Subject: Remote-controlled hand for our teaching labs

Hello,

We run robotics courses and public demonstrations. We need a motor-driven right hand on a desk stand that copies the wearer of an exoskeleton glove. We would take 50 sets a year.

Each digit must follow the wearer's own. From a computer, we also want to command the knuckle and the middle joint of each finger separately. Both need at least 75 degrees of bend. The thumb must bend likewise and swing at least 80 degrees across the palm. An open hand should become a fist within half a second.

It gestures and holds light things for a few seconds: 0.1 kg at the pad of any finger or the thumb. It should look life-size, at most 120 mm across the palm without the thumb. It stands under a 300 mm shelf, on a foot no larger than 220 x 150 mm, and should stay upright unaided in every loaded pose. Hand and stand may weigh 500 g, and the glove 150 g, since students wear it for a whole lesson.

Our benches supply 5 V and 40 W through a 5.5 x 2.5 mm DC plug, and the computers have USB-A sockets. A bystander must be able to stop all motion at the hand without shutting down its controller.

One glove should fit most adult right hands. Rooms are dry and at normal temperature. Students will break fingers, so one finger must come off with hand tools while the others stay in place.

Regards,
Head of the teaching workshop

---

**What 0.1 kg asks of each joint**

The pad lies 95 mm from a finger's root and 48 mm from its middle joint. The load is 0.98 N, so it needs 0.98 x 0.095 = 0.093 N m at the root. The finger's own 14 g adds about 0.007, which makes 0.10 N m. The middle joint needs about 0.05 N m.

Separate command of both joints means two drives a digit, and the thumb's swing makes eleven. A 9 g hobby servo gives 0.12 N m working, 0.18 N m stalled and 600 deg/s. Eleven stalled servos draw 11 x 0.7 = 7.7 A at their rated 4.8 V. With 0.1 A for the logic, that only just stays within the 8 A that 40 W allows, and a full 5 V takes it slightly over.

**Where eleven servos go**

| Choice | Taken | Rejected, and why |
|---|---|---|
| Finger drives | in the palm | In the finger: servo and horn stand 31 mm high, so with its walls the finger would be 34 mm thick or wide. Mine is 18 by 21 mm. |
| Transmission | rigid push links | Tendons: a return spring pulls against every grip, and the little finger has only 0.02 N m to spare. |
| Foot | V of two toes, and a third on the thumb's side | One toe: a load on the index finger lies outside the base. Two toes: with the thumb swung right out and loaded, nothing is left against tipping. |
| Glove sensing | lattice above each finger | Sensor beside the knuckle: with its seat and bar it needs about 6 mm between fingers that touch. |

Seven servos stand side by side under the knuckles at 12.4 mm pitch, which takes 87 mm. Two more lie on their sides lower in the palm, for the little finger's root and the thumb's swing. The last two ride on the thumb bracket.

**Two joints from two fixed servos**

The first segment forks round a knuckle bracket and turns on two short 3 mm pins. That leaves the middle of the joint open. A lever on its back, 10 mm from the axis, takes the root servo's link.

The second servo turns a rocker pivoted in the knuckle. A rod inside the segment carries that motion to the fingertip. Bending the root also moves this chain, so the controller must correct the second servo's command for the root angle.

Horn and finger turn about crossed axes. Each link therefore has a ball at the horn and a two-way swivel at the lever. A stalled servo pushes with 0.18 / 0.009 = 20 N when the 9 mm crank is square to the link, and harder as the two come into line.

| Axis | Needed, N m | Working torque at the worst place, N m |
|---|---|---|
| Index, middle, ring root | 0.10 | 0.145 to 0.151 |
| Little finger root | 0.10 | 0.121 |
| Finger middle joints | 0.05 | 0.064 to 0.071 |
| Thumb root | 0.10 | 0.126 |
| Thumb tip | 0.05 | 0.059 |
| Thumb swing | 0.045 | 0.12 |

The swing axis leans only 13 degrees from vertical, so little of the weight turns it: 0.98 x 0.16 x sin 13 = 0.035 N m, plus about 0.01 for the thumb.

**Keeping the thumb's tilting load off its servo**

The thumb bracket swings on a 4 mm steel pin held 8 mm deep in the palm. The servo horn turns it and bears the weight from below, about 1.5 N with the load. Load and thumb bend the pin with about 0.18 N m. Its section modulus is 6.3 mm³, so the stress is 29 MPa, which is low for steel.

**A glove that follows each digit**

On each digit, two linked parallelograms carry a cuff and turn a flat potentiometer. A 0.6 mm wire spring keeps the cuff on the digit, with 12 to 25 N mm against 2 N mm of sensor drag. A sixth potentiometer reads the thumb's swing. The back plate is open on the little finger's side and two straps close it, so hand breadth matters less.

**Pieces and how they are made**

Fifty sets a year across 32 kinds of plastic piece don't justify moulds, so I print them.

| Pieces | Material and process | What it asks of the shape |
|---|---|---|
| Stand, back cover, box lid, glove plate, cuffs | PLA, filament | a flat or rim to stand on; walls of 1.6 to 3 mm |
| Palm, thumb bracket | PETG, filament | flats to print on, a drilled hole for the swing pin |
| First segments, tips, knuckles, tip rods | PETG, filament | pivots drilled; layers along the load, but for the tips, which stand upright |
| Push links but one, swivels, rockers | PA12, powder | crossed forks and cups need no support |
| Little finger's long link | aluminium, laser-melted powder | supports cut off; bores drilled, the cup's seat smoothed |
| Sensor blocks, lattice bars, rail, clamps, swing spacer | PETG, filament | flat bars; pivots drilled |
| Cuff springs | spring steel wire, wound | straight legs |
| Carrier board | FR4 | 2 oz copper for the servo current |

The main bought parts are the servos with horns, M2 ball studs, grooved pins, tapping screws, potentiometers, controller module, connectors and straps.

**Leads and the stop**

The seven upright servos' leads are laid in edgeways through slits with their plugs on. All eleven leads run down inside the palm to a board in the back cover. The thumb's two leads have a slack bow at the swing axis. Supply and glove wires leave through a split grommet, with a cable tie that takes the pull.

Three 3 A fuses feed groups of three or four servos; four stalled servos take 2.8 A. A switch at the hand's side cuts the servo supply through a MOSFET and leaves the logic on. The fuses and the MOSFET aren't drawn.

**Building it and changing a finger**

1. Build each digit on the bench with both its links.
2. Clamp the two lying servos into the palm, then fit the thumb unit, its pin and the clip-on spacer.
3. Fit the seven upright servos, their horns and the fingers.
4. Screw the hand to the stand, then close the back with board and lid.
5. Build the glove and record its open and closed readings.

To change a finger, take off the back cover, then undo two knuckle screws and two ball studs.

**Check against the brief**

| Target | Verdict |
|---|---|
| 75 degrees a joint, 80 of swing | Met: 85 and 90 on the fingers, 90 and 100 on the thumb, 90 of swing. In a tight fist the pads meet the hand first. A step on the thumb bracket ends the root's bend at 90; without it, the thumb's rocker would jam against its rod. |
| Each digit follows the wearer's | To be tested. Each digit has its own sensor, and the thumb's swing another, but one reading sets both joints of a digit. |
| Separate joint command | Met in the drives, with a servo for each joint; the software is still to be written. |
| 0.1 kg at any pad | Met in working torque, by the table above. Holding time and the little finger's link are to be tested. |
| Fist in 0.5 s | Met unloaded: no horn turns over 180 degrees, so 0.3 s at most at full speed, plus starting and stopping. Loaded, to be tested. |
| 120 mm across the palm | Met: 97 mm over the shell, about 102 with the index horn swung out |
| Life-size look | Open: from wrist to middle fingertip it is about 230 mm long, where a man's hand averages about 190. The buyer must be asked whether that will do; if not, the palm has to be shortened and its servos rearranged. |
| 300 mm high | Met: about 258 mm |
| Foot 220 x 150 mm | Met: about 183 x 148 mm |
| 500 g and 150 g | Glove met by estimate: 110 g, to be weighed. Hand and stand not shown yet: the estimate of 450 g leaves 50 g for the stop button, its seat and the servos' own fuses, whose mass has to be added. |
| 5 V, 40 W, DC plug, USB-A | Plugs met. **Power missed at full stall:** it takes 7.8 A by the servos' rating at 4.8 V, but 7.7 x 5 / 4.8 + 0.1 = 8.1 A at a full 5 V, still to be measured. The resistance of the servos' own fuses, named below, must bring it under 8 A. |
| Upright in every pose | Met by estimate. With the thumb swung right out, its load lies 94 mm outside the line between the third toe's tip and the next, and the hand's weight 68 mm inside it: 0.1 x 94 = 9.4 kg mm against 0.45 x 68 = 31. On two toes it would be 0.1 x 120 = 12 against 0.44 x 28 = 12, so a touch would tip the hand. Unloaded, I estimate that it tips at about 20 degrees. |
| Stop at the hand | **Missed.** The planned circuit cuts the servos off, but the switch's lever is only 2 mm wide, and the servos have no brake, so the hand lets go. I must ask the buyer whether digits may sink and a load may drop after a stop; if not, the drives need brakes. A broad, latching push button on top of the foot must take the switch's place; pushed from the side, so light a stand would slide away. The toes are at most 11 mm wide, so the button's seat has to be worked out, and its leads' way to the board. |
| One glove for most adults | To be tested; the lattices stand at a fixed 20 mm pitch. |
| Finger off with hand tools | Met as drawn: a cross-head screwdriver and a 1.5 mm hexagon key undo it, and no other finger's screws or studs are touched. |
| Dry rooms, normal temperature | Met: PLA softens first, at about 55 °C, and the servos, which warm up, sit in PETG. |
| 50 sets a year | Suits printing; not costed |

**Trade-offs and weak spots**

- Nothing in the hand ends a stall by itself, so grips last seconds and not minutes. Each servo needs its own resettable fuse, chosen by test to open before the servo overheats and yet outlast a short grip.
- Pushed sideways, the open thumb holds only 0.12 / 0.16 = 0.75 N.
- The cuffs turn about a point above the knuckle, so they slide along the finger as it bends. Calibration covers this.
- The little finger's long link is slender, and in PA12 it would buckle at about 27 N. Its working load is 10 N with the finger open, but 0.10 / 0.0042 = 24 N at full bend, where the lever's arm shrinks to 4.2 mm, and a stall there pushes with 0.18 / 0.0042 = 43 N. So this link alone is aluminium, in the same shape, which keeps its clearances. About forty times as stiff, it buckles only at some 1000 N. It runs up to 6 mm beside its line of thrust, so the stall also bends it with 43 x 6 = 258 N mm. Its section modulus is 4.2 mm³, so the stress is 61 MPa, less than half of what printed aluminium bears. Its ball and pin are greased.
- Where a crank comes almost into line with its link, a stall pushes with several times the 20 N. Links and rockers must be tested there.
- Some links pass their neighbours by about 0.3 mm, so each digit is tried alone first.

The model that follows doesn't yet have the stop button or the servos' own fuses. Both hold up its release, because they protect people.

design.py (build123d, millimetres) builds the pieces and their assembly, and ends with product, the parts list, where each made piece names the folder of its shop programs. Its other words: bodies: what moves as one, the first standing still; joins: how the copies of a body hold; joints: a tree, each at 0 in the pose drawn; stops: copies that meet at the end of a range; loops: pins that close a linkage; springs: their two ends; cables: drawn only; order: each copy with the way it comes from, and how far; show: about six seconds of the product at work; stands: false if it is held, hung or bolted down; mounted: what a wall, door or bench holds; yearly: how many are made in a year; spec: the ratings, loads, sizes and flows of such a product; drives: what moves each axis; tools: tool points with their payload. Part 1 of 3:

FILE: design.py
"""Printed teleoperated hand on its desk stand, and the exoskeleton glove that commands it."""

import functools
import math
from bisect import bisect
from itertools import accumulate

from build123d import *


YEARLY = 50
CUT = Mode.SUBTRACT

# ---- Fits in printed plastic
WALL, COVER_WALL = 2, 1.6
PLAY = 0.2  # between faces that slide
AXLE_D, AXLE_L, STUB_L = 3, 20, 6  # grooved pins: the middle joint's axle, and the two stubs of the root joint
PIN_D = 2  # grooved pins of the linkage
AXLE_PLAY, PIN_PLAY = 0.1, 0.05  # on the diameter, in drilled bores
PRESS = 0.02  # a grooved pin's ridges stand 0.15 to 0.2 over its drilled hole and bite into the plastic; they are drawn as a band so much over
LINK_PLAY = 0.1
LEAD_IN = 0.3
SMALL_PILOT, SMALL_CLEAR = 1.6, 2.3  # for 2 mm tapping screws
LARGE_PILOT, LARGE_CLEAR = 2, 2.7  # for 2.5 mm tapping screws
SMALL_HEAD, LARGE_HEAD = 4.4, 5.4  # counterbores

# ---- 9 g servo: z along its shaft, the ears' underside at z = 0, the long end toward -x
SERVO_L, SERVO_W = 22.8, 12.2
SERVO_NEAR = 6.1  # shaft to the nearer end
SERVO_UP, SERVO_DOWN = 6.8, 15.9
SERVO_MID = SERVO_NEAR - SERVO_L / 2
EARS_L, EAR_T, EAR_PITCH = 32.3, 2.5, 27.8
EAR_HOLES = [SERVO_MID - EAR_PITCH / 2, SERVO_MID + EAR_PITCH / 2]
COLLAR_D, COLLAR_TOP, GEAR_COVER_D = 11.6, 10.8, 5.6
SPLINE_D, SPLINE_TEETH, SPLINE_TOP = 4.8, 21, 13.8
LEAD_Z, LEAD_SLOT = -11.9, 4.4  # the flat lead leaves the nearer end
LEAD_PASS, LEAD_NOTCH, LEAD_SLIT = 0.55, 1.15, 1.6  # the lead's root passes down beside the case; the lead is laid in edgeways through a slit, with its plug on
EAR_PILOT_L = 6.5
SERVO_ROOM = 0.3  # pockets and ear holes take the SG90 case
HORN_TOP, HORN_T, HORN_HUB_D, HORN_RECESS = 15, 2, 7.2, 0.5
LONG_HORN, SHORT_HORN, HORN_ARM = 14, 11.5, (3.25, 2.3)  # reach; the arm's radii at hub and end
CRANK = 9  # the horn's hole that takes the ball stud
BALL_D, BALL_UP, STUD_L, STUD_NECK, STUD_FOOT, STUD_KEY = 4, 3, 4, 2.1, 2.8, 1.5
SERVO_STALL, SERVO_WORKING, SERVO_SPEED = 0.18, 0.12, 600  # N m, N m, degrees a second

# ---- Digit: x across, y toward its pad, z from the root axle to the tip
FIRST_L = 52
DIGIT_HALF, CHEEK_IN, CHEEK_R = 10.5, 8, 4
SHELL_BACK, SHELL_FRONT, SHELL_WALL, SHELL_R = -14, 4, 1.6, 4.5
SHELL_FROM, SHELL_TO, SHELL_SLANTS = 6, 46, (5.5, 2.5)
SEAM_W, SEAM_DEEP, SHELL_SEAM = 0.6, 0.3, -7.5  # a seam runs along each side of the shell
DIGIT_SET = 5  # the open digit stands so many degrees forward of its knuckle
ROOT_LEVER, ROOT_LEVER_ANGLE = 10, -25  # angles rise from the digit's back toward its tip
ROOT_DRIVE_X, TIP_DRIVE_X = 5.6, -1.3  # the planes of the two levers
LEVER_T, EYE_R, FORK_W = 2.5, 2.4, 6  # every lever's eye runs in a fork
LEVER_ROOT_T, LEVER_TAPER = 4.2, (-1.2, 6)  # the root lever thickens inward between these heights, from its fork to the shell
ROCKER_AT, ROCKER_HUB_D, ROCKER_PIN_L = (1, -7), 5.2, 14  # its pivot in the knuckle
ROCKER_WEB, ROCKER_TOE, ROCKER_RIB = (-5.6, -1.2, 1.3), (-7.2, -0.7, 0.8), 4.5  # centres and radii of its waist and of its rib's end between the two forks, and the rib's top
ROCKER_IN, THUMB_ROCKER_IN, ROCKER_OUT = (9.9, -22), (11.2, -22), (10.7, 7)  # radius and angle
TIP_LEVER = (6.3, -43)
HEEL, HEEL_X = (-6.5, -6, 1.8), 3.5  # the tip's stop against bending backward: centre and radius, and where it begins
ROD_W, ROD_DEEP, ROD_FORK, ROD_NECK, ROD_PIN_L = 4.4, 4.8, 5.6, 11, 8
ROD_HOLLOW = (4.6, 5, 5.4)  # clears the tip's axle: where under the head, radius, and offset
TIP_BASE, TIP_BEND, TIP_DOME = 4.5, 31, (20, 5)  # the dome's length, and how far it curls toward the pad
TIP_ROWS = [(-8, -10.5, 10.5, -15, 3, 3.5), (6, -10.5, 10.5, -15.5, 2.5, 3.2), (19, -10.5, 10.5, -14.5, 2.5, 2.8), (30, -10, 10, -12.5, 4.5, 2.6),
            (61, -9.5, 9.5, -9.5, 7, 2.4)]
THUMB_TIP_BEND, THUMB_HOOD = 22, 8  # its base is hollow to this depth, behind the barrel
THUMB_TIP_ROWS = [(-8, -10.5, 10.5, -21, 3, 2.8), (6, -10.5, 10.5, -19, 3, 2.6), (19, -10.5, 10.5, -16.5, 3, 2.5), (31, -10, 10, -13.5, 4.5, 2.4),
                  (63, -9.5, 9.5, -10, 6.5, 2.4)]
LUG_R, LUG_IN = 3.8, 4.5
FOOT_HALF, FOOT_Y, FOOT_Z = 8, (-3.5, 4), (-15, -9)
FOOT_SCREWS, FOOT_SCREW_Z, FOOT_SEAT = (-4.5, 4.5), -12, 6.6
ROOT_RANGE, MIDDLE_RANGE = 85, 90
THUMB_ROOT_RANGE, THUMB_TIP_RANGE, SWING_RANGE = 90, 100, (-45, 45)

# ---- Push links: a cup under the ball at the horn, a swivel with two crossed forks at the lever
SWIVEL_L, TONGUE_R, LINK_T, LINK_W = 7.5, 2.2, 3.2, 4.4
CUP_D, CUP_RIM, CUP_SOLE, CUP_NECK, CUP_FLARE = 6.4, 1, -2.6, 3.2, 0.6  # the ball overlaps the neck by 0.4 a side
LINK_KNEE, SIDE_KNEE = (-0.4, 11.8, 2.2), (0.8, 54, 2.4)  # centre and radius of the bend; it lies as near the line of thrust as the horn allows
# A link: level run from the ball, length and angle of the dive to the swivel, and how far the cup leans sideways and forward to stand square on its stud
SHORT_LINK, INDEX_LINK = (12.6, 21, 44, 7, -2), (12.6, 21, 44, 11, -3)
LONG_LINK, OUTER_LINK = (22.9, 18.6, 49, 20, -5), (22.2, 17.5, 46, 8, -6)
THUMB_ROOT_LINK, THUMB_TIP_LINK = (12.6, 21, 44, -6, 20), (12.6, 15, 44, 15, 11)
SIDE_LINK = (54.4, 6.5, 38, 90, 0)
LONG_LINK_W, SIDE_LINK_W = 3.4, 2.8
INDEX_LINK_W, INDEX_BOW = 4, (3.6, 10, 5)  # the index finger's link passes beside its horn: how far out, up to where, and how far before its neck it is in line again
LONG_BOW = (1.2, 21, 2)  # a long link passes midway between two root horns

# ---- Hand: x toward the little finger, y toward the palm, z from the wrist to the knuckles
WRIST_Z, LEAN, WRIST_TILT, WRIST_LIP = 46, 13, 5, 1.2
SEAM_Y, FRONT_Y = 3, 22.6
WRIST_STEP, WRIST_STEP_TOP = (-20.5, 13, 7), -0.5  # a low step at the wrist, under the thumb: centre and radius, and its top
PALM_ROWS = [(-8, -25, 28, -15, 20, (3, 3), SEAM_Y), (8, -27.5, 33, -16.5, 22, (3.2, 3), SEAM_Y), (28, -29.5, 37, -17.5, 23, (3.8, 3), SEAM_Y),
             (52, -33.5, 43, -18.5, 23, (4.5, 3), SEAM_Y), (76, -38, 45, -20, 23, (6, 4.2), SEAM_Y), (98, -40, 45.5, -20.5, 23, (6, 4.5), SEAM_Y),
             (124, -40, 45.5, -20.5, 23, (6, 4.5), SEAM_Y)]
PALM_TOP = 121.5
KNUCKLE_Y = 13
FINGERS = {"index": (-37.5, 128.5, -6.5), "middle": (-12, 130, -3.5), "ring": (12.5, 130, 2), "little": (36, 128, 7)}  # x, z, fan angle
ROW_X, ROW_PITCH, ROW_EAR_Y = -43, 12.4, 3.2  # seven servos side by side under the knuckles
ROW_Z = [86.8, 100.1, 88.3, 101.3, 89.1, 100.6, 86.8]  # their shafts
CRADLE_X, CRADLE_Z, CRADLE_STEP = (-51.2, 37.2), 77, 112
CRADLE_FRONT, LEAD_FLOOR, LEAD_SHIFT, CRADLE_SLIT = 20.6, 21.4, 4, -34.8
INNER_Y = 12.5  # the middle plane of the two servos that lie on their sides
SIDE_SERVO = (20.5, INNER_Y, 62.5)  # works the little finger's root
SWING_SERVO = (-12, INNER_Y, 33.5)
CLAMP_T, CLAMP_W, CLAMP_Z, CLAMP_PITCH = 2.5, 6.5, -4, 29
THUMB_GATE = (19, 38.5, 72.5)  # opening for the thumb: up to this x, between these heights
COVER_EDGE = [(-25.5, 118.5), (3, 119), (25, 117), (47, 112)]
INDEX_WINDOW = [(-17.5, 87.5), (-29, 86), (-33.5, 84), (-33.5, 75), (-60, 75)]
COVER_SCREWS, SIDE_SCREW, SIDE_SEAT_Y = [(-16, 3), (20, 4.5)], (36, 43), 11.1
COVER_TAB = ((41.8, 43.3), (80, 90))  # locates the cover
STAND_SCREWS = [(-4, 5), (9, 5)]
BOSS_D, SPIGOT_TOP, SPIGOT_FRONT, SCREW_SEAT = 5.6, 10, 17, 19
OUTLET_AT, OUTLET_DROOP = (33.1, 1, 10), 11  # the harness leaves here, on the little finger's side
GROMMET_HOLE, GROMMET_BORE, GROMMET_D, GROMMET_PANEL, GROMMET_FLANGE = 10, 7, 14, 1.5, 2
TIE_W, TIE_T, TIE_HEAD = 2.5, 1, (5, 3.6, 4.7)

# ---- Thumb bracket: it stands on the swing servo's horn, y along the thumb
THUMB_SWUNG = 35
THUMB_ROOT, THUMB_DROOP, THUMB_ROLL = (11.5, 69, 5), 7, 21
THUMB_TILT, THUMB_HUBS = 20, [(6.2, -24, -29.7), (-6.2, -23.5, -29.2)]  # the two horns' tops, seen from the thumb's knuckle
WEDGE_HALF, WEDGE_TOP, WEDGE_NOSE, WEDGE_SHOULDER, WEDGE_REAR = 14.2, 11.5, -6, -18, -57
DUCT_X, DUCT_Z, DUCT_TOP = (-12, 15), (-46, -19), 16
NECK_R, NECK_Z, WEDGE_SOLE = 6.5, (-2, 20.4), -8
THUMB_STOP = (8.5, (9, 15))  # the step that ends the root's bend: half its width, and from and to along the bent first segment
SWING_PIN_D, SWING_PIN_L, SWING_PIN_Z, SWING_SPACER, SPACER_MOUTH = 4, 30, 50.5, (8, 3.4), 3.4  # a grooved pin

# ---- Controller box and its board: x across, y up the hand, z out of its back
BOX_X, BOX_FACE, BOX_Z, BOX_WIDTHS, BOX_R, BOX_WALL, LID_T = -3, -23.6, (38, 86), (50, 57), 7, 1.6, 2.4
BOX_SKIRT = [(-10.8, 39), (-17.2, 72), (-17.9, 77)]  # its edge on the thumb's side
BOX_LEDGE = [(-11.8, 47), (-16.6, 72)]
BOX_SEAM = 4  # behind its face, on the thumb's side
VENT_W, VENT_PITCH, VENT_COUNT, VENT_MARGIN = 3, 6.6, 9, 5
BOARD_Y, BOARD_Z, BOARD_T = -8.4, 57.5, 1.6
BOARD_OUTLINE = [(-21.5, 15.5), (-21.5, -17), (-18.5, -20), (-18.5, -28.5), (27.5, -28.5), (27.5, 2), (31, 5.5), (43.6, 5.5), (43.6, 17.3), (19, 17.3), (17.2, 15.5)]
BOARD_HOLES, BOARD_HOLE_D = [(-18, -13), (18, -13), (-18, 12.5), (12, 12.5)], 2.2
BOX_SEAT = -16.2  # the lid's bosses stand on the cover's lugs here
GRID = 2.54
NANO_X, NANO_SIZE, NANO_UP, NANO_ROWS, NANO_PINS = 1, (43.2, 17.8, 1.6), 2.5, 15.24, 15
USB_SHELL, USB_SOCKET, USB_GRIP = (6.8, 3), (7.7, 4, 9), (11, 7, 14)  # USB mini-B
HEADER_X, HEADER_Y, HEADER_WAYS = 4.5, -22, 17  # three rows: pulse, plus and ground for a servo; plus, wiper and ground for a sensor
PLUG_L, PLUG_Y = 14, -28.5
TERMINAL_AT, SWITCH_AT, LAMP_AT = (9, -13.2), (41.2, 11.4), (-11, 12)  # the stop switch's lever stands out of the hand's side
SWITCH_PINS, SWITCH_LEGS, SWITCH_TRAVEL = (-2, 0, 2), (-4.1, 4.1), 2
PIN_W, PIN_L, CLAMP_WAY = 0.64, 6, 3.6
USB_DEPTH, USB_NECK, USB_BOOT = 5.5, 3, 9
HOST_PLUG = ((12, 4.5), 12, (16, 8, 20))  # USB-A
JACK_L, JACK_UP, JACK_W, JACK_FLOOR = 26, 6.5, 14, 2

# ---- Leads, and what lies on the desk: x, y and heading
WIRE_D, POWER_D, USB_D = 1.1, 1.8, 3.5
SUPPLY_AT, HOST_PLUG_AT, JUNCTION_AT = (199, 76, -97), (300, -22, 165), (212, 20, 170)
LEAD_LAYER, LEAD_BEND = 0.6, 3.5  # the servo leads run down the hand at this y

# ---- Stand
COLUMN_AT, COLUMN_SIZE, STAND_TURN = (4.5, -12), (70, 62), 22
STAND_WALL = 3
FIN_NOSE, FIN_HEIGHTS, FIN_WIDTHS = 12, (35, 10), (11, 6)
FINS = [(STAND_TURN, 162), (-STAND_TURN, 162), (60, 98)]  # heading and length; the third keeps the hand upright when the thumb is swung right out and loaded

# ---- Glove: x from the index to the little finger, y toward the palm, z along the fingers; the origin is the index lattice's lower pivot
GLOVE_AT, GLOVE_TURN = (72, -135, 157), (-34, -3, -11)
LATTICES = [(0, 0, 0), (20, -1.5, -1.5), (40, 1, -6.5), (60, 7, -15)]
LATTICE_A, LATTICE_B, LATTICE_C = (13, 70), (9, -18), (9, 3)  # the cells' sides: length, and angle from the finger toward the back
LATTICE_RANGE = (-30, 55)  # a finger's bars meet at both ends
BAR_W, BAR_T, CRANK_T, CRANK_HUB_D, CRANK_HUB_TO = 5.4, 2.4, 7, 6.6, 13.4
CRANK_ARM_TO = 8.3  # the spring lies on the arm and leans on the post at its end
SPRING_WIRE, SPRING_R, SPRING_PITCH, SPRING_COILS, SPRING_LEG, SPRING_FROM = 0.6, 3.9, 0.65, 6, 7.5, 8.8
SPRING_PRELOAD = 80  # degrees of wind left when the digit is fully bent: 12 N mm there and 25 N mm at the other end, against 2 N mm of drag in the sensor
BLOCK_X, BLOCK_Y, BLOCK_Z, BLOCK_SEAM = 17.3, (-12, -1), (-27, -6), -5
BASE_SCREW, BASE_PEG, PEG_D, BLOCK_SEAT, NOSE_R = (-7.5, -3.5), (-6.5, -9), 2.4, 3, 2.9
BLOCK_SCREWS = [(7.5, -13), (7.5, -22)]
POT_W, POT_L, POT_T, POT_SHAFT_D, POT_FLAT, POT_ROTOR_D, CUP_FLOOR = 11, 12, 2.1, 4, 3.5, 5.6, 1.4  # Murata SV01 rotary position sensor
POT_DISC_D, POT_DISC_T = 8, 0.6  # the rotor's wiper disc, which is shut in the case
POT_LUGS, POT_LUG_REACH, POT_LUG_ANGLE = (-2.5, 0, 2.5), 8, 30  # the middle lug is the wiper
CUFF = (8, 1.6, 125, (22, 56), 20)  # inside radius, wall, arc, from and to along the digit, crown below the lower pivot
THUMB_CUFF = (10.6, 2, 200, (35, 70), 15)
PLATE_X, PLATE_T, PLATE_Z = 27.5, 2, (-74, -9)
PLATE_REAR, PLATE_FRONT = (23, 30, 33), (20, 37, 55)  # the arch at each end: its crown's level, and its reach toward the thumb and toward the little finger
PLATE_EDGE, PLATE_DROP = 40, 30  # its edge's level on the thumb's side; the depth of the flatter curve on the other
RIM_H, RIM_W = 3, 3.5
SHELF_T, RISER_T = 3, 4.5
PLATE_BROW = [(-20, -9), (19, -9), (39, -15), (59, -23), (61.5, -23)]  # its front edge follows the knuckles
PLATE_SIDE = [(61.5, -33), (52, -78)]  # it ends on the back of the hand here, and the straps go round the edge of a hand of any breadth
ARM_T, RAIL_X, RAIL_ENDS = 4, -11, [(66, -7), (54, -76)]  # the thumb rail is screwed to two arms
FRONT_ARM = [(36, -6.5), (36, -24.5), (48, -24.5), (56, -13), (66, -11), (66, -3), (52, -5)]
REAR_ARM = [(36, -56), (48, -56), (55, -72), (55, -80), (42, -83), (36, -74)]
REAR_RIB, REAR_RIB_Z = [(-3, 34), (-10.5, 50), (-10.5, 53), (-3, 53)], (-75, -72)
STRAP_W, STRAP_T, STRAP_BAR, STRAP_Y, STRAP_EAR = 10, 1, 3.5, 43.5, (8, 17)
# A strap: the inner face of its arm and its place along the hand; the bar of its far ear, and that ear's slope; its way round the hand
STRAPS = [((-6.7, -15.5), (65.2, 25.4, -31, 0), [(3, 57), (35, 61), (68, 56), (78, 42), (74, 31)]),
          ((-0.3, -65), (55.3, 32.9, -65, 40), [(7, 59), (31, 66), (55, 61), (63, 48)])]
RAIL_W, RAIL_T, RAIL_BLOCK = 4.5, 4, (19, 10, 6)
COUPLINGS = [((25, -10.5, -84), (0, -0.2, -1)), ((42, -14, -88), (0.3, -0.1, -1)), ((55, -13, -92), (0.3, -0.2, -1)), ((68, -9, -98), (0.3, -0.2, -1)),
             ((-17, 9, -93), (0.1, -0.9, -0.5)), ((-8, 12, -101), (0.3, -0.9, -0.2))]  # where the sensors' leads meet the harness, and their heading
THUMB_POT_AT, THUMB_POT_TURN = (-59, 26, -63), (-28, -12, -80)  # top of the thumb potentiometer's shaft
THUMB_LATTICE, PEAR, PEAR_ANGLE = (-6, 10, 22), (7, 4.2, 11.5, 4), 55  # pear: its two radii, their distance, its thickness
PEAR_HUB, SET_SCREW_AT, SET_SCREW, SET_PILOT = 7, 4, (3, 4), 2.5  # the hub's length; a set screw M3 x 4 forms its own thread in the pilot
THUMB_POT_RANGE, THUMB_LATTICE_RANGE, RAIL_KNEE = (-30, 30), (-30, 26), (-13.5, 3)  # the thumb's cuff ends its bend on the plate
SWING_POT_TAB, SWING_POT_LUGS, SWING_POT_REACH, SWING_POT_TEETH = 7.8, (-5, 0, 5), 15, 18
SWING_POT_D, SWING_POT_DEPTH, SWING_POT_BUSH, SWING_POT_SHAFT, SWING_POT_L, PANEL_T = 16.5, 8.5, 7, 6, 15, 2  # 16 mm potentiometer, M7 x 0.75 bush


# ---- Features that recur

def sin(degrees):
    return math.sin(math.radians(degrees))


def cos(degrees):
    return math.cos(math.radians(degrees))


def frame(origin, z_dir, x_dir=None):
    return Location(Plane(origin, x_dir=x_dir, z_dir=z_dir))


def point(place, *at):
    return (place * Pos(*at)).position if at else place.position


def way(place, *direction):
    return point(place, *direction) - place.position


def block(x, y, z, mode=Mode.ADD, place=Location()):
    """A box between three pairs of limits."""
    with Locations(place * Pos(sum(x) / 2, sum(y) / 2, sum(z) / 2)):
        Box(abs(x[1] - x[0]), abs(y[1] - y[0]), abs(z[1] - z[0]), mode=mode)


def boss(at, along, d, length, mode=Mode.ADD):
    with Locations(frame(at, along)):
        Cylinder(d / 2, length, align=(Align.CENTER, Align.CENTER, Align.MIN), mode=mode)


def holes(listed):
    """Holes given as (mouth, direction, diameter, depth)."""
    for hole in listed:
        boss(*hole, mode=CUT)


def bores(listed):
    """Drilled holes for pins and pivots, each with a lead-in."""
    holes(listed)
    for mouth, along, d, _ in listed:
        with Locations(frame(mouth, along)):
            Cone(d / 2 + LEAD_IN, d / 2 - LEAD_IN, 2 * LEAD_IN, align=(Align.CENTER, Align.CENTER, Align.MIN), mode=CUT)


def webbed(*chains):
    """A sketch of circles (x, y, radius); the neighbours of a chain are joined along their tangents."""
    with BuildSketch() as sketch:
        for chain in chains:
            for x, y, r in chain:
                with Locations((x, y)):
                    Circle(r)
            for (x0, y0, r0), (x1, y1, r1) in zip(chain, chain[1:]):
                heading, spread = math.atan2(y1 - y0, x1 - x0), math.acos((r0 - r1) / math.hypot(x1 - x0, y1 - y0))
                ends = [(x0, y0, r0, -1), (x1, y1, r1, -1), (x1, y1, r1, 1), (x0, y0, r0, 1)]
                Polygon(*[(x + r * math.cos(heading + s * spread), y + r * math.sin(heading + s * spread)) for x, y, r, s in ends], align=None)
    return sketch.sketch


def outline(corners, radius=0):
    if sum(a[0] * b[1] - a[1] * b[0] for a, b in zip(corners, [*corners[1:], corners[0]])) < 0:
        corners = corners[::-1]
    with BuildSketch() as sketch:
        Polygon(*corners, align=None)
        if radius:
            fillet(sketch.vertices(), radius)
    return sketch.sketch


def across_x(sketch, x, mode=Mode.ADD, place=Location()):
    """A profile in (y, z), extruded between two x."""
    extrude(place * Plane.YZ.offset(x[0]).location * sketch, amount=x[1] - x[0], dir=way(place, 1, 0, 0), mode=mode)


def across_y(sketch, y, mode=Mode.ADD, place=Location()):
    """A profile in (x, z), extruded between two y."""
    extrude(place * Plane.XZ.offset(-y[0]).location * sketch, amount=y[1] - y[0], dir=way(place, 0, 1, 0), mode=mode)


def across_z(sketch, z, mode=Mode.ADD):
    extrude(Pos(0, 0, z[0]) * sketch, amount=z[1] - z[0], dir=(0, 0, 1), mode=mode)


def section(x, y0, y1, z0, z1, n, mid, side=0):
    """An outline across X; n is 2 for an ellipse and 6 for nearly a rectangle, above and below mid. side keeps one half."""
    y, half, edges = (y0 + y1) / 2, (y1 - y0) / 2, []
    for high, power in zip((z1 - mid, z0 - mid), n):
        turns = [k * 180 / 400 for k in range(401)]
        rise = [sin(t) ** (2 / power) if 0 < t < 180 else 0 for t in turns]
        fine = [Vector(x, y + half * math.copysign(abs(cos(t)) ** (2 / power), cos(t)), mid + high * r) for t, r in zip(turns, rise)]
        run = [0, *accumulate((b - a).length for a, b in zip(fine, fine[1:]))]
        spots = [(bisect(run, s := run[-1] * k / 12) - 1, s) for k in range(1, 12)]
        points = [fine[0], *(fine[i] + (fine[i + 1] - fine[i]) * ((s - run[i]) / (run[i + 1] - run[i])) for i, s in spots), fine[-1]]
        tangents = [Vector(0, 0, sense * high).normalized() * (run[-1] / 12) for sense in (1, -1)]
        edges.append(Edge.make_spline(points, tangents, parameters=list(range(13)), scale=False))
    return Wire([edges[side < 0], Edge.make_line((x, y0, mid), (x, y1, mid))] if side else edges)


def evenly(rows, count):
    """Rows at even steps, on curves that pass through the given ones without overshooting."""
    flat = [(*r[:5], *r[5], r[6]) for r in rows]
    steps = [math.hypot(b[0] - a[0], max(abs(v - u) for u, v in zip(a[1:5], b[1:5]))) for a, b in zip(flat, flat[1:])]
    rates = [[(v - u) / h for u, v in zip(a, b)] for a, b, h in zip(flat, flat[1:], steps)]
    slopes = [rates[0], *([2 * p * q / (p + q) if p * q > 0 else 0 for p, q in zip(a, b)] for a, b in zip(rates, rates[1:])), rates[-1]]
    out = []
    for i in range(count):
        s, k = i * sum(steps) / (count - 1), 0
        while k < len(steps) - 1 and s > steps[k]:
            s, k = s - steps[k], k + 1
        t, h = s / steps[k], steps[k]
        r = [(1 + 2 * t) * (1 - t) ** 2 * a + t * (1 - t) ** 2 * h * p + t * t * (3 - 2 * t) * b + t * t * (t - 1) * h * q
             for a, b, p, q in zip(flat[k], flat[k + 1], slopes[k], slopes[k + 1])]
        out.append((*r[:5], (r[5], r[6]), r[7]))
    return out


def domed(row, depth, curl):
    """Rows that close a body within depth of its last one."""
    x, y0, y1, z0, z1, n, mid = row
    shares = [(f, math.sqrt(1 - f * f)) for f in (1, 0.99, 0.97, 0.93, 0.87, 0.8, 0.7, 0.6, 0.5, 0.4, 0.3, 0.2, 0.12)]
    return [(x - depth * (1 - on), y0 * f, y1 * f, mid + curl * on + (z0 - mid) * f, mid + curl * on + (z1 - mid) * f, n, mid + curl * on) for f, on in shares]


@functools.cache
def palm_skin(inset=0, side=0):
    """The body of the hand, or the room that lies inset under its skin; side 1 is the palm's half and -1 the back's."""
    upright = Plane((0, 0, 0), x_dir=(0, 0, 1), z_dir=(0, 1, 0))
    rows = [(z, x0 + inset, x1 - inset, y0 + inset, y1 - inset, n, mid - side * (inset > 0)) for z, x0, x1, y0, y1, n, mid in PALM_ROWS]
    return Solid.make_loft([upright * section(*row, side) for row in evenly(rows, 10)])


# ---- Where the joints lie

def lever(radius, angle):
    """A lever's end on the back of a digit, as (y, z)."""
    return -radius * cos(angle), radius * sin(angle)


X, Y, Z = (1, 0, 0), (0, 1, 0), (0, 0, 1)
BACK, DOWN, LEFT = (0, -1, 0), (0, 0, -1), (-1, 0, 0)
ROOT_PIN, ROD_FOOT, TIP_PIN = lever(ROOT_LEVER, ROOT_LEVER_ANGLE), lever(*ROCKER_OUT), lever(*TIP_LEVER)
ROCKER_PINS = [lever(*size) for size in [ROCKER_IN] * len(FINGERS) + [THUMB_ROCKER_IN]]
ROD_RUN = point(Rot(-DIGIT_SET, 0, 0) * Pos(0, 0, FIRST_L), 0, *TIP_PIN) - Vector(0, *ROCKER_AT) - Vector(0, *ROD_FOOT)
ROD_L = ROD_RUN.length
ROD_PIN_X = TIP_DRIVE_X - ROD_PIN_L / 2
INSIDE = CHEEK_IN - PLAY
BLADE, GAP = (-LEVER_T / 2, LEVER_T / 2), (-LEVER_T / 2 - LINK_PLAY, LEVER_T / 2 + LINK_PLAY)  # a lever, and the fork round it

HAND = Pos(0, 0, WRIST_Z) * Rot(-LEAN, 0, 0)
WRIST = Pos(0, 0, -2) * Rot(0, -WRIST_TILT, 0)  # the plane between stand and hand
STAND = Pos(*COLUMN_AT) * Rot(0, 0, STAND_TURN)
FINGER_SEATS = [Pos(x, KNUCKLE_Y, z) * Rot(0, fan, 0) for x, z, fan in FINGERS.values()]
SIDE_SEAT, SWING_SEAT = frame(SIDE_SERVO, X, Z), frame(SWING_SERVO, Z, LEFT)
BRACKET = Pos(*SWING_SERVO) * Pos(0, 0, HORN_TOP) * Rot(0, 0, THUMB_SWUNG)
THUMB_SEAT = Pos(*THUMB_ROOT) * Rot(-90 - THUMB_DROOP, 0, 0) * Rot(0, 0, 180 + THUMB_ROLL)
THUMB_SERVOS = [Pos(*hub) * Rot(-THUMB_TILT, 0, 0) * frame((0, HORN_TOP, 0), BACK, Z) for hub in THUMB_HUBS]
OUTLET = Pos(*OUTLET_AT) * Rot(0, 90 + OUTLET_DROOP, 0)
BOARD = frame((BOX_X, BOARD_Y, BOARD_Z), BACK, X)


def row_seat(number):
    """A servo of the row under the knuckles: the even ones work the tips, the odd ones the roots."""
    return frame((ROW_X + number * ROW_PITCH, ROW_EAR_Y, ROW_Z[number]), BACK, Z if number % 2 else DOWN)


ROW = [row_seat(number) for number in range(7)]
DIGITS = [*FINGERS, "thumb"]
KNUCKLES = [HAND * seat for seat in [*FINGER_SEATS, BRACKET * THUMB_SEAT]]
FIRSTS = [knuckle * Rot(-DIGIT_SET, 0, 0) for knuckle in KNUCKLES]
TIPS = [first * Pos(0, 0, FIRST_L) for first in FIRSTS]
ROCKERS = [knuckle * Pos(TIP_DRIVE_X, *ROCKER_AT) for knuckle in KNUCKLES]
RODS = [rocker * frame((0, *ROD_FOOT), ROD_RUN, X) for rocker in ROCKERS]

# Each digit's root drive, then its tip drive: the servo, the horn's angle on it when it points to the wrist, the way it turns, its link.
DRIVES = [(HAND * ROW[1], 180, -1, INDEX_LINK), (HAND * ROW[0], 0, -1, LONG_LINK),
          (HAND * ROW[3], 180, -1, SHORT_LINK), (HAND * ROW[2], 0, -1, LONG_LINK),
          (HAND * ROW[5], 180, -1, SHORT_LINK), (HAND * ROW[4], 0, -1, OUTER_LINK),
          (HAND * SIDE_SEAT, 180, -1, SIDE_LINK), (HAND * ROW[6], 0, -1, OUTER_LINK),
          (HAND * BRACKET * THUMB_SEAT * THUMB_SERVOS[0], 180, 1, THUMB_ROOT_LINK), (HAND * BRACKET * THUMB_SEAT * THUMB_SERVOS[1], 180, -1, THUMB_TIP_LINK)]

INDEX, SIDE, SWING = 0, 6, 10  # the index finger's root servo, and the two that are clamped


def link_end(size):
    """The link's cross pin, seen from its ball: the pin lies along y, the swivel follows along z."""
    run, dive, angle = size[:3]
    return Pos(0, dive * sin(angle), run + dive * cos(angle)) * Rot(-angle, 0, 0)


def linkage(servo, start, sense, size, pivot):
    """Places of horn, link and swivel that close the loop from a servo to a lever's pivot."""
    reach, seen = link_end(size).inverse().position, pivot.inverse()
    low, high = 0, 180
    for _ in range(40):
        turn = (low + high) / 2
        horn = servo * Rot(0, 0, start + sense * turn)
        ball = point(seen * horn, CRANK, 0, HORN_TOP + BALL_UP)
        slew = math.degrees(math.asin(ball.X / reach.Z))
        length = reach.Z * cos(slew) - SWIVEL_L
        low, high = (turn, high) if math.hypot(ball.Y, ball.Z) > math.hypot(reach.Y, length) else (low, turn)
    swivel = pivot * Rot(math.degrees(math.atan2(ball.Z, ball.Y) - math.atan2(length, reach.Y)), 0, 0)
    return horn, swivel * Pos(0, 0, -SWIVEL_L) * Rot(0, slew, 0) * link_end(size).inverse(), swivel


PIVOTS = [pivot for first, rocker, pin in zip(FIRSTS, ROCKERS, ROCKER_PINS) for pivot in (first * Pos(ROOT_DRIVE_X, *ROOT_PIN), rocker * Pos(0, *pin))]
HORNS, LINKS, SWIVELS = map(list, zip(*[linkage(*drive, pivot) for drive, pivot in zip(DRIVES, PIVOTS)]))
SERVOS = [drive[0] for drive in DRIVES] + [HAND * SWING_SEAT]
HORNS.append(HAND * BRACKET * Pos(0, 0, -HORN_TOP) * Rot(0, 0, 90))


# ---- The digits: four fingers and the thumb share these pieces

FIRST_BORES = [*[((side * DIGIT_HALF, 0, 0), (-side, 0, 0), AXLE_D, DIGIT_HALF - CHEEK_IN) for side in (-1, 1)],
               ((-DIGIT_HALF, 0, FIRST_L), X, AXLE_D + AXLE_PLAY, 2 * DIGIT_HALF), ((ROOT_DRIVE_X + BLADE[1], *ROOT_PIN), LEFT, PIN_D + PIN_PLAY, LEVER_T)]


def make_first_segment():
    floor, ledge = SHELL_BACK + SHELL_WALL, FIRST_L + HEEL[1] - HEEL[2] - PIN_PLAY
    inner, outer = ROOT_DRIVE_X + BLADE[1] - LEVER_ROOT_T, ROOT_DRIVE_X + BLADE[1]
    with BuildPart() as root_lever:
        across_x(webbed([(*ROOT_PIN, EYE_R), (floor + 3.2, SHELL_FROM + 3, 3.6)]), (inner, outer))
        across_y(outline([(inner, -ROOT_LEVER), (outer - LEVER_T, -ROOT_LEVER), (outer - LEVER_T, LEVER_TAPER[0]), (inner, LEVER_TAPER[1])]), (SHELL_BACK, 0), CUT)
    with BuildPart() as first:
        with BuildSketch(Plane.XY.offset(SHELL_FROM)):
            with Locations((0, (SHELL_BACK + SHELL_FRONT) / 2)):
                RectangleRounded(2 * DIGIT_HALF, SHELL_FRONT - SHELL_BACK, SHELL_R)
                RectangleRounded(2 * CHEEK_IN, SHELL_FRONT - SHELL_BACK - 2 * SHELL_WALL, SHELL_R - WALL, mode=CUT)
        extrude(amount=SHELL_TO - SHELL_FROM)
        ends = [(SHELL_BACK, SHELL_FROM), (SHELL_FRONT, SHELL_FROM + SHELL_SLANTS[0]), (SHELL_FRONT, SHELL_TO), (SHELL_BACK, SHELL_TO - SHELL_SLANTS[1])]
        across_x(outline(ends), (-DIGIT_HALF, DIGIT_HALF), Mode.INTERSECT)
        cheeks = webbed([(0, 0, CHEEK_R), (-3, SHELL_FROM + 7, CHEEK_R)], [(0, FIRST_L, CHEEK_R), (-2, SHELL_TO - 4, CHEEK_R)])
        across_x(cheeks, (-DIGIT_HALF, -CHEEK_IN))
        across_x(cheeks, (CHEEK_IN, DIGIT_HALF))
        with Locations(*[(side * DIGIT_HALF, SHELL_SEAM, FIRST_L / 2) for side in (-1, 1)]):
            Box(2 * SEAM_DEEP, SEAM_W, FIRST_L, mode=CUT)
        add(root_lever.part)
        across_x(outline([(floor - 0.4, SHELL_FROM + 1), (floor + 6.6, SHELL_FROM + 2.6), (floor + 6.6, SHELL_FROM + 6), (floor - 0.4, SHELL_FROM + 12)]),
                 (inner, CHEEK_IN + 0.6))  # ties it to the shell
        across_x(outline([(floor - 0.4, ledge - 8), (HEEL[0] + HEEL[2], ledge - 3), (HEEL[0] + HEEL[2], ledge), (floor + 3, ledge), (floor - 0.4, ledge - 1)]),
                 (HEEL_X, CHEEK_IN + 0.6))  # the tip's heel stops on this ledge
        bores(FIRST_BORES)
    return first.part


TIP_BORES = [((-INSIDE, 0, 0), X, AXLE_D, 2 * INSIDE), ((ROD_PIN_X, *TIP_PIN), X, PIN_D, ROD_PIN_L)]


def outer_segment(sizes, bend, hood=0):
    bent = Plane((0, 0, 0), x_dir=(0, sin(bend), cos(bend)), z_dir=(0, cos(bend), -sin(bend)))
    rows = [(*row[:5], (row[5], row[5]), (row[3] + row[4]) / 2) for row in sizes]
    with BuildPart() as tip:
        add(Solid.make_loft([bent * section(*row) for row in evenly(rows[:-1] + domed(rows[-1], *TIP_DOME), 26)]))
        block((-20, 20), (-40, 20), (-30, TIP_BASE), CUT)
        if hood:
            with BuildPart(mode=CUT):
                add(Solid.make_loft([bent * section(at, x0 + WALL, x1 - WALL, y0 + WALL, y1 - WALL, n, mid) for at, x0, x1, y0, y1, n, mid in rows[:3]]))
                across_x(outline([(-CHEEK_R - 1, 0), (-CHEEK_R - 1, TIP_BASE + hood), (-30, TIP_BASE + hood), (-30, 0)]), (-20, 20), Mode.INTERSECT)
        across_x(webbed([(0, 0, CHEEK_R), (0, TIP_BASE + 3, CHEEK_R)]), (-INSIDE, INSIDE))  # barrel
        across_x(webbed([(0, 0, CHEEK_R - 0.5), (*TIP_PIN, EYE_R + 0.4)]), (ROD_PIN_X, ROD_PIN_X + ROD_PIN_L))  # lever
        across_x(webbed([(0, 0, CHEEK_R - 0.5), HEEL]), (HEEL_X, INSIDE))  # heel
        block(GAP, (-12, 10), (-10, CHEEK_R - 1), CUT, Pos(TIP_DRIVE_X, 0, 0))  # slot for the rod
        bores(TIP_BORES)
    return tip.part


def make_fingertip():
    return outer_segment(TIP_ROWS, TIP_BEND)


def make_thumb_tip():
    return outer_segment(THUMB_TIP_ROWS, THUMB_TIP_BEND, THUMB_HOOD)


KNUCKLE_BORES = [((-INSIDE, 0, 0), X, AXLE_D + AXLE_PLAY, INSIDE - LUG_IN), ((INSIDE, 0, 0), LEFT, AXLE_D + AXLE_PLAY, INSIDE - LUG_IN),
                 ((INSIDE, *ROCKER_AT), LEFT, PIN_D + PIN_PLAY, 2 * INSIDE),
                 *[((x, FOOT_Y[1], FOOT_SCREW_Z), BACK, SMALL_PILOT, FOOT_Y[1] - FOOT_Y[0]) for x in FOOT_SCREWS]]


def make_knuckle():
    """A fork; the rocker swings between its lugs, across the line of the root joint."""
    seat, sill = TIP_DRIVE_X + GAP[0], ROCKER_AT[1] - ROCKER_HUB_D / 2 - PLAY
    with BuildPart() as knuckle:
        across_y(outline([(-FOOT_HALF, FOOT_Z[0]), (FOOT_HALF, FOOT_Z[0]), (FOOT_HALF, FOOT_Z[1]), (-FOOT_HALF, FOOT_Z[1])], 1), FOOT_Y)
        block((-INSIDE, INSIDE), (FOOT_Y[0], LUG_R - 0.3), (FOOT_Z[1] - 1, 0))
        boss((-INSIDE, 0, 0), X, 2 * LUG_R, 2 * INSIDE)
        block((-LUG_IN, LUG_IN), (-5, 5), (sill, 5), CUT)
        across_x(webbed([(*ROCKER_AT, EYE_R), (ROCKER_AT[0], sill - 1, EYE_R)]), (-LUG_IN, seat))  # locates the rocker
        bores(KNUCKLE_BORES)
    return knuckle.part


ROCKER_HUB = LUG_IN - LINK_PLAY - TIP_DRIVE_X


def rocker_bores(pin):
    return [((ROCKER_HUB, 0, 0), LEFT, PIN_D, ROCKER_HUB - BLADE[0]), *[((BLADE[1], *at), LEFT, PIN_D + PIN_PLAY, LEVER_T) for at in (pin, ROD_FOOT)]]


def bell_crank(pin):
    """Hands the tip servo's push on to the rod inside the first segment. Its underside is drawn in, so that the swivel clears it when both joints are bent.
    A rib from the hub bears the side thrust of the slanted link."""
    core = (0, 0, ROCKER_HUB_D / 2 - 0.3)
    with BuildPart() as rocker:
        across_x(webbed([core, (*ROD_FOOT, EYE_R), (*pin, EYE_R), ROCKER_WEB, core], [(-2, 0, 2), (ROD_FOOT[0] + 2, ROD_FOOT[1] - 1.6, 2)]), BLADE)
        across_x(webbed([core, ROCKER_TOE, ROCKER_WEB, core]), (BLADE[1], ROCKER_RIB))
        boss((BLADE[0], 0, 0), X, ROCKER_HUB_D, ROCKER_HUB - BLADE[0])
        bores(rocker_bores(pin))
    return rocker.part


def make_rocker():
    return bell_crank(ROCKER_PINS[0])


def make_thumb_rocker():
    return bell_crank(ROCKER_PINS[-1])


ROD_BORES = [((-FORK_W / 2, 0, 0), X, PIN_D, FORK_W), ((BLADE[0], 0, ROD_L), X, PIN_D + PIN_PLAY, LEVER_T)]


def make_tip_rod():
    """Pushes the fingertip round from inside the first segment. Its foot forks round the rocker."""
    under, radius, offset = ROD_HOLLOW
    depths = [(FORK_W, -3), (FORK_W, ROD_FORK + 3), (ROD_DEEP, ROD_FORK + 9), (ROD_DEEP, ROD_L - ROD_NECK - 6), (LEVER_T, ROD_L - ROD_NECK), (LEVER_T, ROD_L + 3)]
    with BuildPart() as rod:
        across_x(webbed([(0, 0, ROD_W / 2), (0, ROD_L, ROD_W / 2)]), (-FORK_W / 2, FORK_W / 2))
        across_y(outline([(side * deep / 2, z) for side in (-1, 1) for deep, z in depths[::side]]), (-ROD_W, ROD_W), Mode.INTERSECT)
        block(GAP, (-ROD_W, ROD_W), (-3, ROD_FORK), CUT)
        boss((-FORK_W / 2, offset + ROD_W / 2 - 1, ROD_L - under), X, 2 * radius, FORK_W, CUT)
        bores(ROD_BORES)
    return rod.part


SWIVEL_BORES = [((FORK_W / 2, 0, 0), LEFT, PIN_D, FORK_W), ((0, FORK_W / 2, -SWIVEL_L), BACK, PIN_D, FORK_W)]


def make_swivel():
    """Two forks at right angles, one for a lever and one for a link's tongue; both pins are in double shear."""
    half = FORK_W / 2
    with BuildPart() as swivel:
        across_x(webbed([(0, 0, EYE_R), (0, -SWIVEL_L / 2, half), (0, -2 * SWIVEL_L, half)]), (-FORK_W, FORK_W))
        across_y(webbed([(0, -SWIVEL_L, EYE_R), (0, -SWIVEL_L / 2, half), (0, SWIVEL_L, half)]), (-FORK_W, FORK_W), Mode.INTERSECT)
        block(GAP, (-FORK_W, FORK_W), (-EYE_R - 0.5, half), CUT)
        block((-FORK_W, FORK_W), GAP, (-SWIVEL_L - half, -SWIVEL_L + TONGUE_R + 0.4), CUT)
        bores(SWIVEL_BORES)
    return swivel.part


def link_cup(size):
    """The cup's frame: at the ball's centre, z along the stud and away from the horn."""
    sideways, forward = size[3:]
    return frame((0, 0, 0), (sin(sideways) * cos(forward), -cos(sideways) * cos(forward), sin(forward)))


def link_bores(size):
    end, cup = link_end(size), link_cup(size)
    return [(point(end, 0, BLADE[1], 0), way(end, *BACK), PIN_D + PIN_PLAY, LEVER_T), (point(cup, 0, 0, CUP_RIM), way(cup, *DOWN), BALL_D + LINK_PLAY, CUP_RIM)]


def push_link(size, width=LINK_W, knee=LINK_KNEE, bowed=(0, 0, 0), gusset=False):
    """A cranked bar with a tongue for the swivel. The stud is screwed through its cup, which is then shut in between ball and horn;
    the thrust of a grip bears on the cup's seat."""
    end, cup, (bow, bow_to, in_line) = link_end(size), link_cup(size), bowed
    neck = point(end, 0, 0, -TONGUE_R - 0.8 - LINK_T / 2)
    with BuildPart() as link:
        across_x(webbed([(0, CUP_D / 2 + 1.2, LINK_T / 2), knee, (neck.Y, neck.Z, LINK_T / 2 + 0.2)]), (-width / 2 - bow, width / 2))
        if bow:
            across_y(webbed([(x, z, width / 2 - 0.05) for x, z in ((-0.6 * bow, 4.4), (-bow, 7), (-bow, bow_to), (0, neck.Z - in_line), (0, neck.Z + 2))]), (-5, 30), Mode.INTERSECT)
        across_y(webbed([(0, 0, TONGUE_R), (0, -TONGUE_R - 0.8, TONGUE_R), (0, -TONGUE_R - 3, width / 2 - 0.1)]), BLADE, place=end)
        eye = webbed([(0, 0, CUP_D / 2 - 0.4), (-0.8 * bow, CUP_D, min(width, LINK_T) / 2 - 0.1)])
        (across_x if size == SIDE_LINK else across_y)(eye, BLADE)
        if gusset:  # backs a cup that leans forward
            wall = point(Rot(-size[4], 0, 0), 0, 0.5, CUP_D / 2 - 0.6)
            across_x(webbed([(wall.Y, wall.Z, 1.4), (0, CUP_D + 2, LINK_T / 2)]), (0.3 - width / 2, width / 2 - 0.3))
        boss(point(cup, 0, 0, CUP_RIM), way(cup, *DOWN), CUP_D, CUP_RIM - CUP_SOLE - CUP_FLARE)
        with Locations(cup * Pos(0, 0, CUP_SOLE + CUP_FLARE / 2)):
            Cone(CUP_D / 2 - CUP_FLARE, CUP_D / 2, CUP_FLARE)
        holes([(point(cup, 0, 0, CUP_RIM), way(cup, *Z), CUP_D - 0.6, 2), ((0, 0, 0), way(cup, *DOWN), CUP_NECK, 4)])
        with Locations(cup * Pos(0, 0, CUP_SOLE + CUP_FLARE / 2)):
            Cone(CUP_NECK / 2 + CUP_FLARE, CUP_NECK / 2, CUP_FLARE, mode=CUT)
        bores(link_bores(size))
        with Locations(cup):
            Sphere((BALL_D + LINK_PLAY) / 2, arc_size2=0, mode=CUT, align=(Align.CENTER, Align.CENTER, Align.MAX))
    return link.part


def make_short_link():
    return push_link(SHORT_LINK)


def make_index_link():
    return push_link(INDEX_LINK, INDEX_LINK_W, bowed=INDEX_BOW)


def make_long_link():
    return push_link(LONG_LINK, LONG_LINK_W, bowed=LONG_BOW)


def make_outer_link():
    return push_link(OUTER_LINK, LONG_LINK_W)


def make_side_link():
    return push_link(SIDE_LINK, SIDE_LINK_W, SIDE_KNEE)


def make_thumb_root_link():
    return push_link(THUMB_ROOT_LINK, gusset=True)


def make_thumb_tip_link():
    return push_link(THUMB_TIP_LINK, gusset=True)


# ---- Palm, cover, box, thumb bracket and stand

def horn_arm(reach, grow=0):
    return webbed([(0, 0, HORN_ARM[0] + grow), (reach - HORN_ARM[1], 0, HORN_ARM[1] + grow)])


def servo_pocket(seat):
    """Room for a servo's case, ears and lead, with a lead-in, and the pilots of its two screws.
    The case goes in against the far end until its lead is past the nearer screw's boss."""
    block((SERVO_NEAR - SERVO_L - LEAD_PASS, SERVO_NEAR + SERVO_ROOM / 2), (-(SERVO_W + SERVO_ROOM) / 2, (SERVO_W + SERVO_ROOM) / 2),
          (-SERVO_DOWN - SERVO_ROOM / 2, HORN_TOP), CUT, seat)
    block((SERVO_MID - EARS_L / 2 - PLAY, SERVO_MID + EARS_L / 2 + PLAY), (-(SERVO_W + SERVO_ROOM) / 2, (SERVO_W + SERVO_ROOM) / 2), (0, HORN_TOP), CUT, seat)
    ends = [(SERVO_MID + side * ((SERVO_L + SERVO_ROOM) / 2 + out), z) for side in (-1, 1) for out, z in ((0, -LEAD_IN), (LEAD_IN + 1, 1))[::side]]
    across_y(outline(ends), (-(SERVO_W + SERVO_ROOM) / 2, (SERVO_W + SERVO_ROOM) / 2), CUT, seat)
    for beyond, top in ((LEAD_PASS, 0.5), (LEAD_NOTCH, -EAR_PILOT_L - 1)):
        block((0, SERVO_NEAR + beyond), (-LEAD_SLOT / 2, LEAD_SLOT / 2), (LEAD_Z - 1, top), CUT, seat)
    holes([(point(seat, x, 0, 0), way(seat, *DOWN), SMALL_PILOT, EAR_PILOT_L) for x in EAR_HOLES])


def knuckle_pocket(seat):
    """The knuckle's foot is located here, and screwed on from the palm's side."""
    block((-FOOT_HALF - PLAY, FOOT_HALF + PLAY), (FOOT_Y[0] - 10, FOOT_Y[1]), (FOOT_Z[0] - PLAY, 0), CUT, seat)
    mouth = [(side * (FOOT_HALF + PLAY + flare), y) for side in (-1, 1) for flare, y in ((0, FOOT_Y[0] + 0.6), (0.6, FOOT_Y[0]), (0.6, FOOT_Y[0] - 10))[::side]]
    extrude(seat * Pos(0, 0, FOOT_Z[0] - PLAY) * outline(mouth), amount=-FOOT_Z[0], dir=way(seat, *Z), mode=CUT)  # lead-in
    for x in FOOT_SCREWS:
        boss(point(seat, x, 0, FOOT_SCREW_Z), way(seat, *Y), SMALL_CLEAR, 15, CUT)
        boss(point(seat, x, FOOT_SEAT, FOOT_SCREW_Z), way(seat, *Y), SMALL_HEAD, 15, CUT)


def below_wrist():
    block((-60, 60), (-60, 60), (-30, 0), CUT, WRIST)


def wrist_mouth(room):
    """Squares a wall's inner edge at the wrist."""
    mouth = room.intersect(Face.make_rect(100, 100, Plane(WRIST).offset(WRIST_LIP)))
    extrude(mouth.faces(), amount=2 * WRIST_LIP, dir=way(WRIST, *DOWN), mode=CUT)


def grommet_seat():
    """The hole of the harness's grommet, spot-faced on both sides; the seam runs through it."""
    outward = way(OUTLET, *Z)
    holes([(point(OUTLET), outward, GROMMET_D + 0.4, 3), (point(OUTLET), -outward, GROMMET_HOLE, 2),
           (point(OUTLET, 0, 0, -GROMMET_PANEL), -outward, GROMMET_D + 0.4, GROMMET_FLANGE + 1)])


CLAMP_HOLES = [SERVO_MID - CLAMP_PITCH / 2, SERVO_MID + CLAMP_PITCH / 2]
SWING_TOP = (SWING_SERVO[0], SWING_SERVO[1], SWING_PIN_Z + SWING_PIN_L)
PALM_BORES = [(SWING_TOP, DOWN, SWING_PIN_D, SWING_TOP[2] - THUMB_GATE[2])]

def make_palm():
    """The front half of the hand with the cradle of its nine servos."""
    gate_x, gate_low, gate_high = THUMB_GATE
    with BuildPart() as ribs:
        block(CRADLE_X, (ROW_EAR_Y, FRONT_Y), (CRADLE_Z, CRADLE_STEP))
        block((CRADLE_X[0], 50), (KNUCKLE_Y + FOOT_Y[0], FRONT_Y), (CRADLE_STEP, PALM_TOP))
        block((CRADLE_X[1], 50), (SEAM_Y, INNER_Y + SERVO_W / 2 - 0.4), (CRADLE_STEP, CRADLE_STEP + 1), CUT)  # the side link passes here
        block((CRADLE_X[1], 50), (INNER_Y + SERVO_W / 2 - 0.4, FRONT_Y), (CRADLE_Z, CRADLE_STEP))
        across_y(webbed([(*SIDE_SCREW, BOSS_D / 2 + 1.3), (SIDE_SCREW[0] + 7, SIDE_SCREW[1], BOSS_D)]), (SEAM_Y, FRONT_Y))
        boss(point(ROW[-1], EAR_HOLES[1], 0, 0), Y, 4.6, 7.5)
        for seat, beyond in ((SIDE_SEAT, 1.8), (SWING_SEAT, 10)):  # saddles, with slots for the ears; the swing servo's runs into the side wall
            block((SERVO_MID - EARS_L / 2 - 3, SERVO_MID + EARS_L / 2 + beyond), (-12, SERVO_W / 2), (-7.5, EAR_T + 2.2), place=seat)
        block((-40, 40), (SPIGOT_FRONT, FRONT_Y), (-6, SPIGOT_TOP))  # the stand's spigot is drawn against this pad
        add(palm_skin(WALL / 2, 1), mode=Mode.INTERSECT)
    with BuildPart() as palm:
        add(palm_skin(0, 1))
        across_z(webbed([WRIST_STEP]), (-7, WRIST_STEP_TOP))
        add(palm_skin(WALL, 1), mode=CUT)
        wrist_mouth(palm_skin(WALL, 1))
        block((-60, gate_x), (SEAM_Y + 2, 30), (gate_low, gate_high), CUT)
        add(ribs.part)
        block((0, gate_x - 2), (INNER_Y + SERVO_W / 2, 30), (gate_low + 9, gate_high - 9), CUT)
        # the index finger's servos stand out beside the cover
        module = outline([(CRADLE_X[0] + 3, PALM_TOP), (CRADLE_X[0], CRADLE_STEP - 6), (CRADLE_X[0], CRADLE_Z + 3), (CRADLE_X[0] + 7.5, gate_high), (-33, gate_high), (-33, PALM_TOP)], 0.8)
        across_y(module, (ROW_EAR_Y, CRADLE_FRONT))
        corner = [(CRADLE_X[0] - 1, CRADLE_FRONT - 2.5), (CRADLE_X[0] + 2.5, CRADLE_FRONT + 1), (CRADLE_X[0] - 1, CRADLE_FRONT + 1)]
        across_z(outline(corner), (gate_high, PALM_TOP), CUT)
        block((CRADLE_X[0], -33), (0, KNUCKLE_Y + FOOT_Y[0]), (CRADLE_STEP, PALM_TOP), CUT)
        across_x(outline([(ROW_EAR_Y + 1, 81), (-3, 86), (-3, 101), (ROW_EAR_Y + 1, 108)]), (CRADLE_X[0], CRADLE_X[0] + WALL))
        boss((SWING_SERVO[0], SWING_SERVO[1], gate_high), Z, SWING_SPACER[0] + 2, CRADLE_Z - gate_high + 1)  # holds the thumb's pivot pin
        (inner, outer), span = COVER_TAB
        across_z(outline([(inner, 0.4), (outer - 0.5, 0.4), (outer, 1), (outer, SEAM_Y), (outer + 1, SEAM_Y), (outer + 1, 8), (inner, 5)]), span)
        block((-60, 60), (FRONT_Y, 30), (-20, 130), CUT)  # a flat to print on
        block((-60, 60), (-10, 30), (PALM_TOP, 130), CUT)
        below_wrist()
        for number, seat in enumerate(ROW):
            servo_pocket(seat)
            x, z, lead_y = seat.position.X, seat.position.Z, ROW_EAR_Y - LEAD_Z
            if number % 2:  # the lead turns over and runs down in a groove under the case
                block((x - LEAD_SLOT / 2, x + LEAD_SHIFT + LEAD_SLOT / 2), (lead_y - 2, LEAD_FLOOR), (z, z + SERVO_NEAR + 5.5), CUT)
                block((x + LEAD_SHIFT - LEAD_SLOT / 2, x + LEAD_SHIFT + LEAD_SLOT / 2), (lead_y, LEAD_FLOOR), (gate_high + 1, z + 1), CUT)
            else:  # a slit to the back lets this lead in, and that of the root servo beside it
                slit, low = (x - ROW_PITCH / 2, CRADLE_Z - 1) if number else (CRADLE_SLIT, gate_high + 2.5)
                ends = [x - LEAD_SLOT / 2, x + LEAD_SLOT / 2, slit - LEAD_SLIT / 2, slit + LEAD_SLIT / 2]
                block((min(ends), max(ends)), (lead_y - 4, lead_y + 1.2), (low, z), CUT)
                block(ends[2:], (SEAM_Y - 1, lead_y + (3 if number else 1.2)), (low, z), CUT)
        block((CRADLE_SLIT - LEAD_SLIT / 2, -30), (SEAM_Y - 1, lead_y + 1.2), (gate_high + 2, CRADLE_Z - 0.2), CUT)  # the outermost lead turns inward here
        across_x(outline([(lead_y + 1.9, gate_high - 1), (lead_y + 2.9, gate_high + 4), (CRADLE_FRONT, CRADLE_Z + 2.3), (30, CRADLE_Z + 2.3), (30, gate_high - 1)]), (-60, -30), CUT)  # the spread thumb passes here
        for seat in (SIDE_SEAT, SWING_SEAT):
            block((SERVO_NEAR - SERVO_L - SERVO_ROOM / 2, SERVO_NEAR + SERVO_ROOM / 2), (-SERVO_W / 2, 10), (-SERVO_DOWN - 1, SERVO_UP + 1), CUT, seat)
            block((SERVO_MID - (EARS_L + SERVO_ROOM) / 2, SERVO_MID + (EARS_L + SERVO_ROOM) / 2), (-SERVO_W / 2, 10), (-LINK_PLAY, EAR_T + LINK_PLAY), CUT, seat)
            holes([(point(seat, x, SERVO_W / 2, CLAMP_Z), way(seat, *BACK), SMALL_PILOT, 7) for x in CLAMP_HOLES])
        for seat in FINGER_SEATS:
            knuckle_pocket(seat)
        edge = [(ROW_EAR_Y - 1, CRADLE_STEP - 3), (ROW_EAR_Y + 3, CRADLE_STEP + 1), (ROW_EAR_Y - 1, CRADLE_STEP + 1)]
        across_x(outline(edge), (CRADLE_X[1] - ROW_PITCH + 1, CRADLE_X[1] + 1), CUT)  # clears the little finger's swivel
        for x, z, seat_y in [(*at, SCREW_SEAT) for at in COVER_SCREWS + STAND_SCREWS] + [(*SIDE_SCREW, SIDE_SEAT_Y)]:
            boss((x, 0, z), Y, LARGE_CLEAR, 30, CUT)
            boss((x, seat_y, z), Y, LARGE_HEAD, 15, CUT)
        block((SIDE_SCREW[0], 50), (SIDE_SEAT_Y + 2, 30), (SIDE_SCREW[1] - 2.5, SIDE_SCREW[1] + 2.5), CUT)  # blunts the edge where this counterbore runs out
        holes([(SWING_TOP, Z, SWING_PIN_D + 1, 50), (SWING_TOP, Z, SWING_PIN_D + 2.8, 2)])  # way for the pin's punch, which stops on the step with the pin flush
        x, y, z = point(HAND.inverse() * HORNS[SIDE], CRANK, 0, HORN_TOP + BALL_UP)
        across_x(webbed([(level, z, BALL_D / 2 + LEAD_IN) for level in (y, 0)]), (x, x + 10), CUT)  # way in for the side link's stud
        grommet_seat()
        bores(PALM_BORES)
    return palm.part


def make_servo_clamp():
    """Holds a servo that lies on its side down in its saddle."""
    with BuildPart() as clamp:
        with BuildSketch():
            RectangleRounded(CLAMP_PITCH + 5.6, CLAMP_W, 2)
            with GridLocations(CLAMP_PITCH, 1, 2, 1):
                Circle(SMALL_CLEAR / 2, mode=CUT)
        extrude(amount=CLAMP_T)
    return clamp.part


def box_outline(inset=0):
    low, high = BOX_Z[0] + inset, BOX_Z[1] - inset
    narrow, wide = (width / 2 - inset for width in BOX_WIDTHS)
    return outline([(BOX_X - narrow, low), (BOX_X + narrow, low), (BOX_X + wide, high), (BOX_X - wide, high)], max(BOX_R - inset, 2))


BOX_POSTS = [(BOX_X + x, BOARD_Z + y) for x, y in BOARD_HOLES]
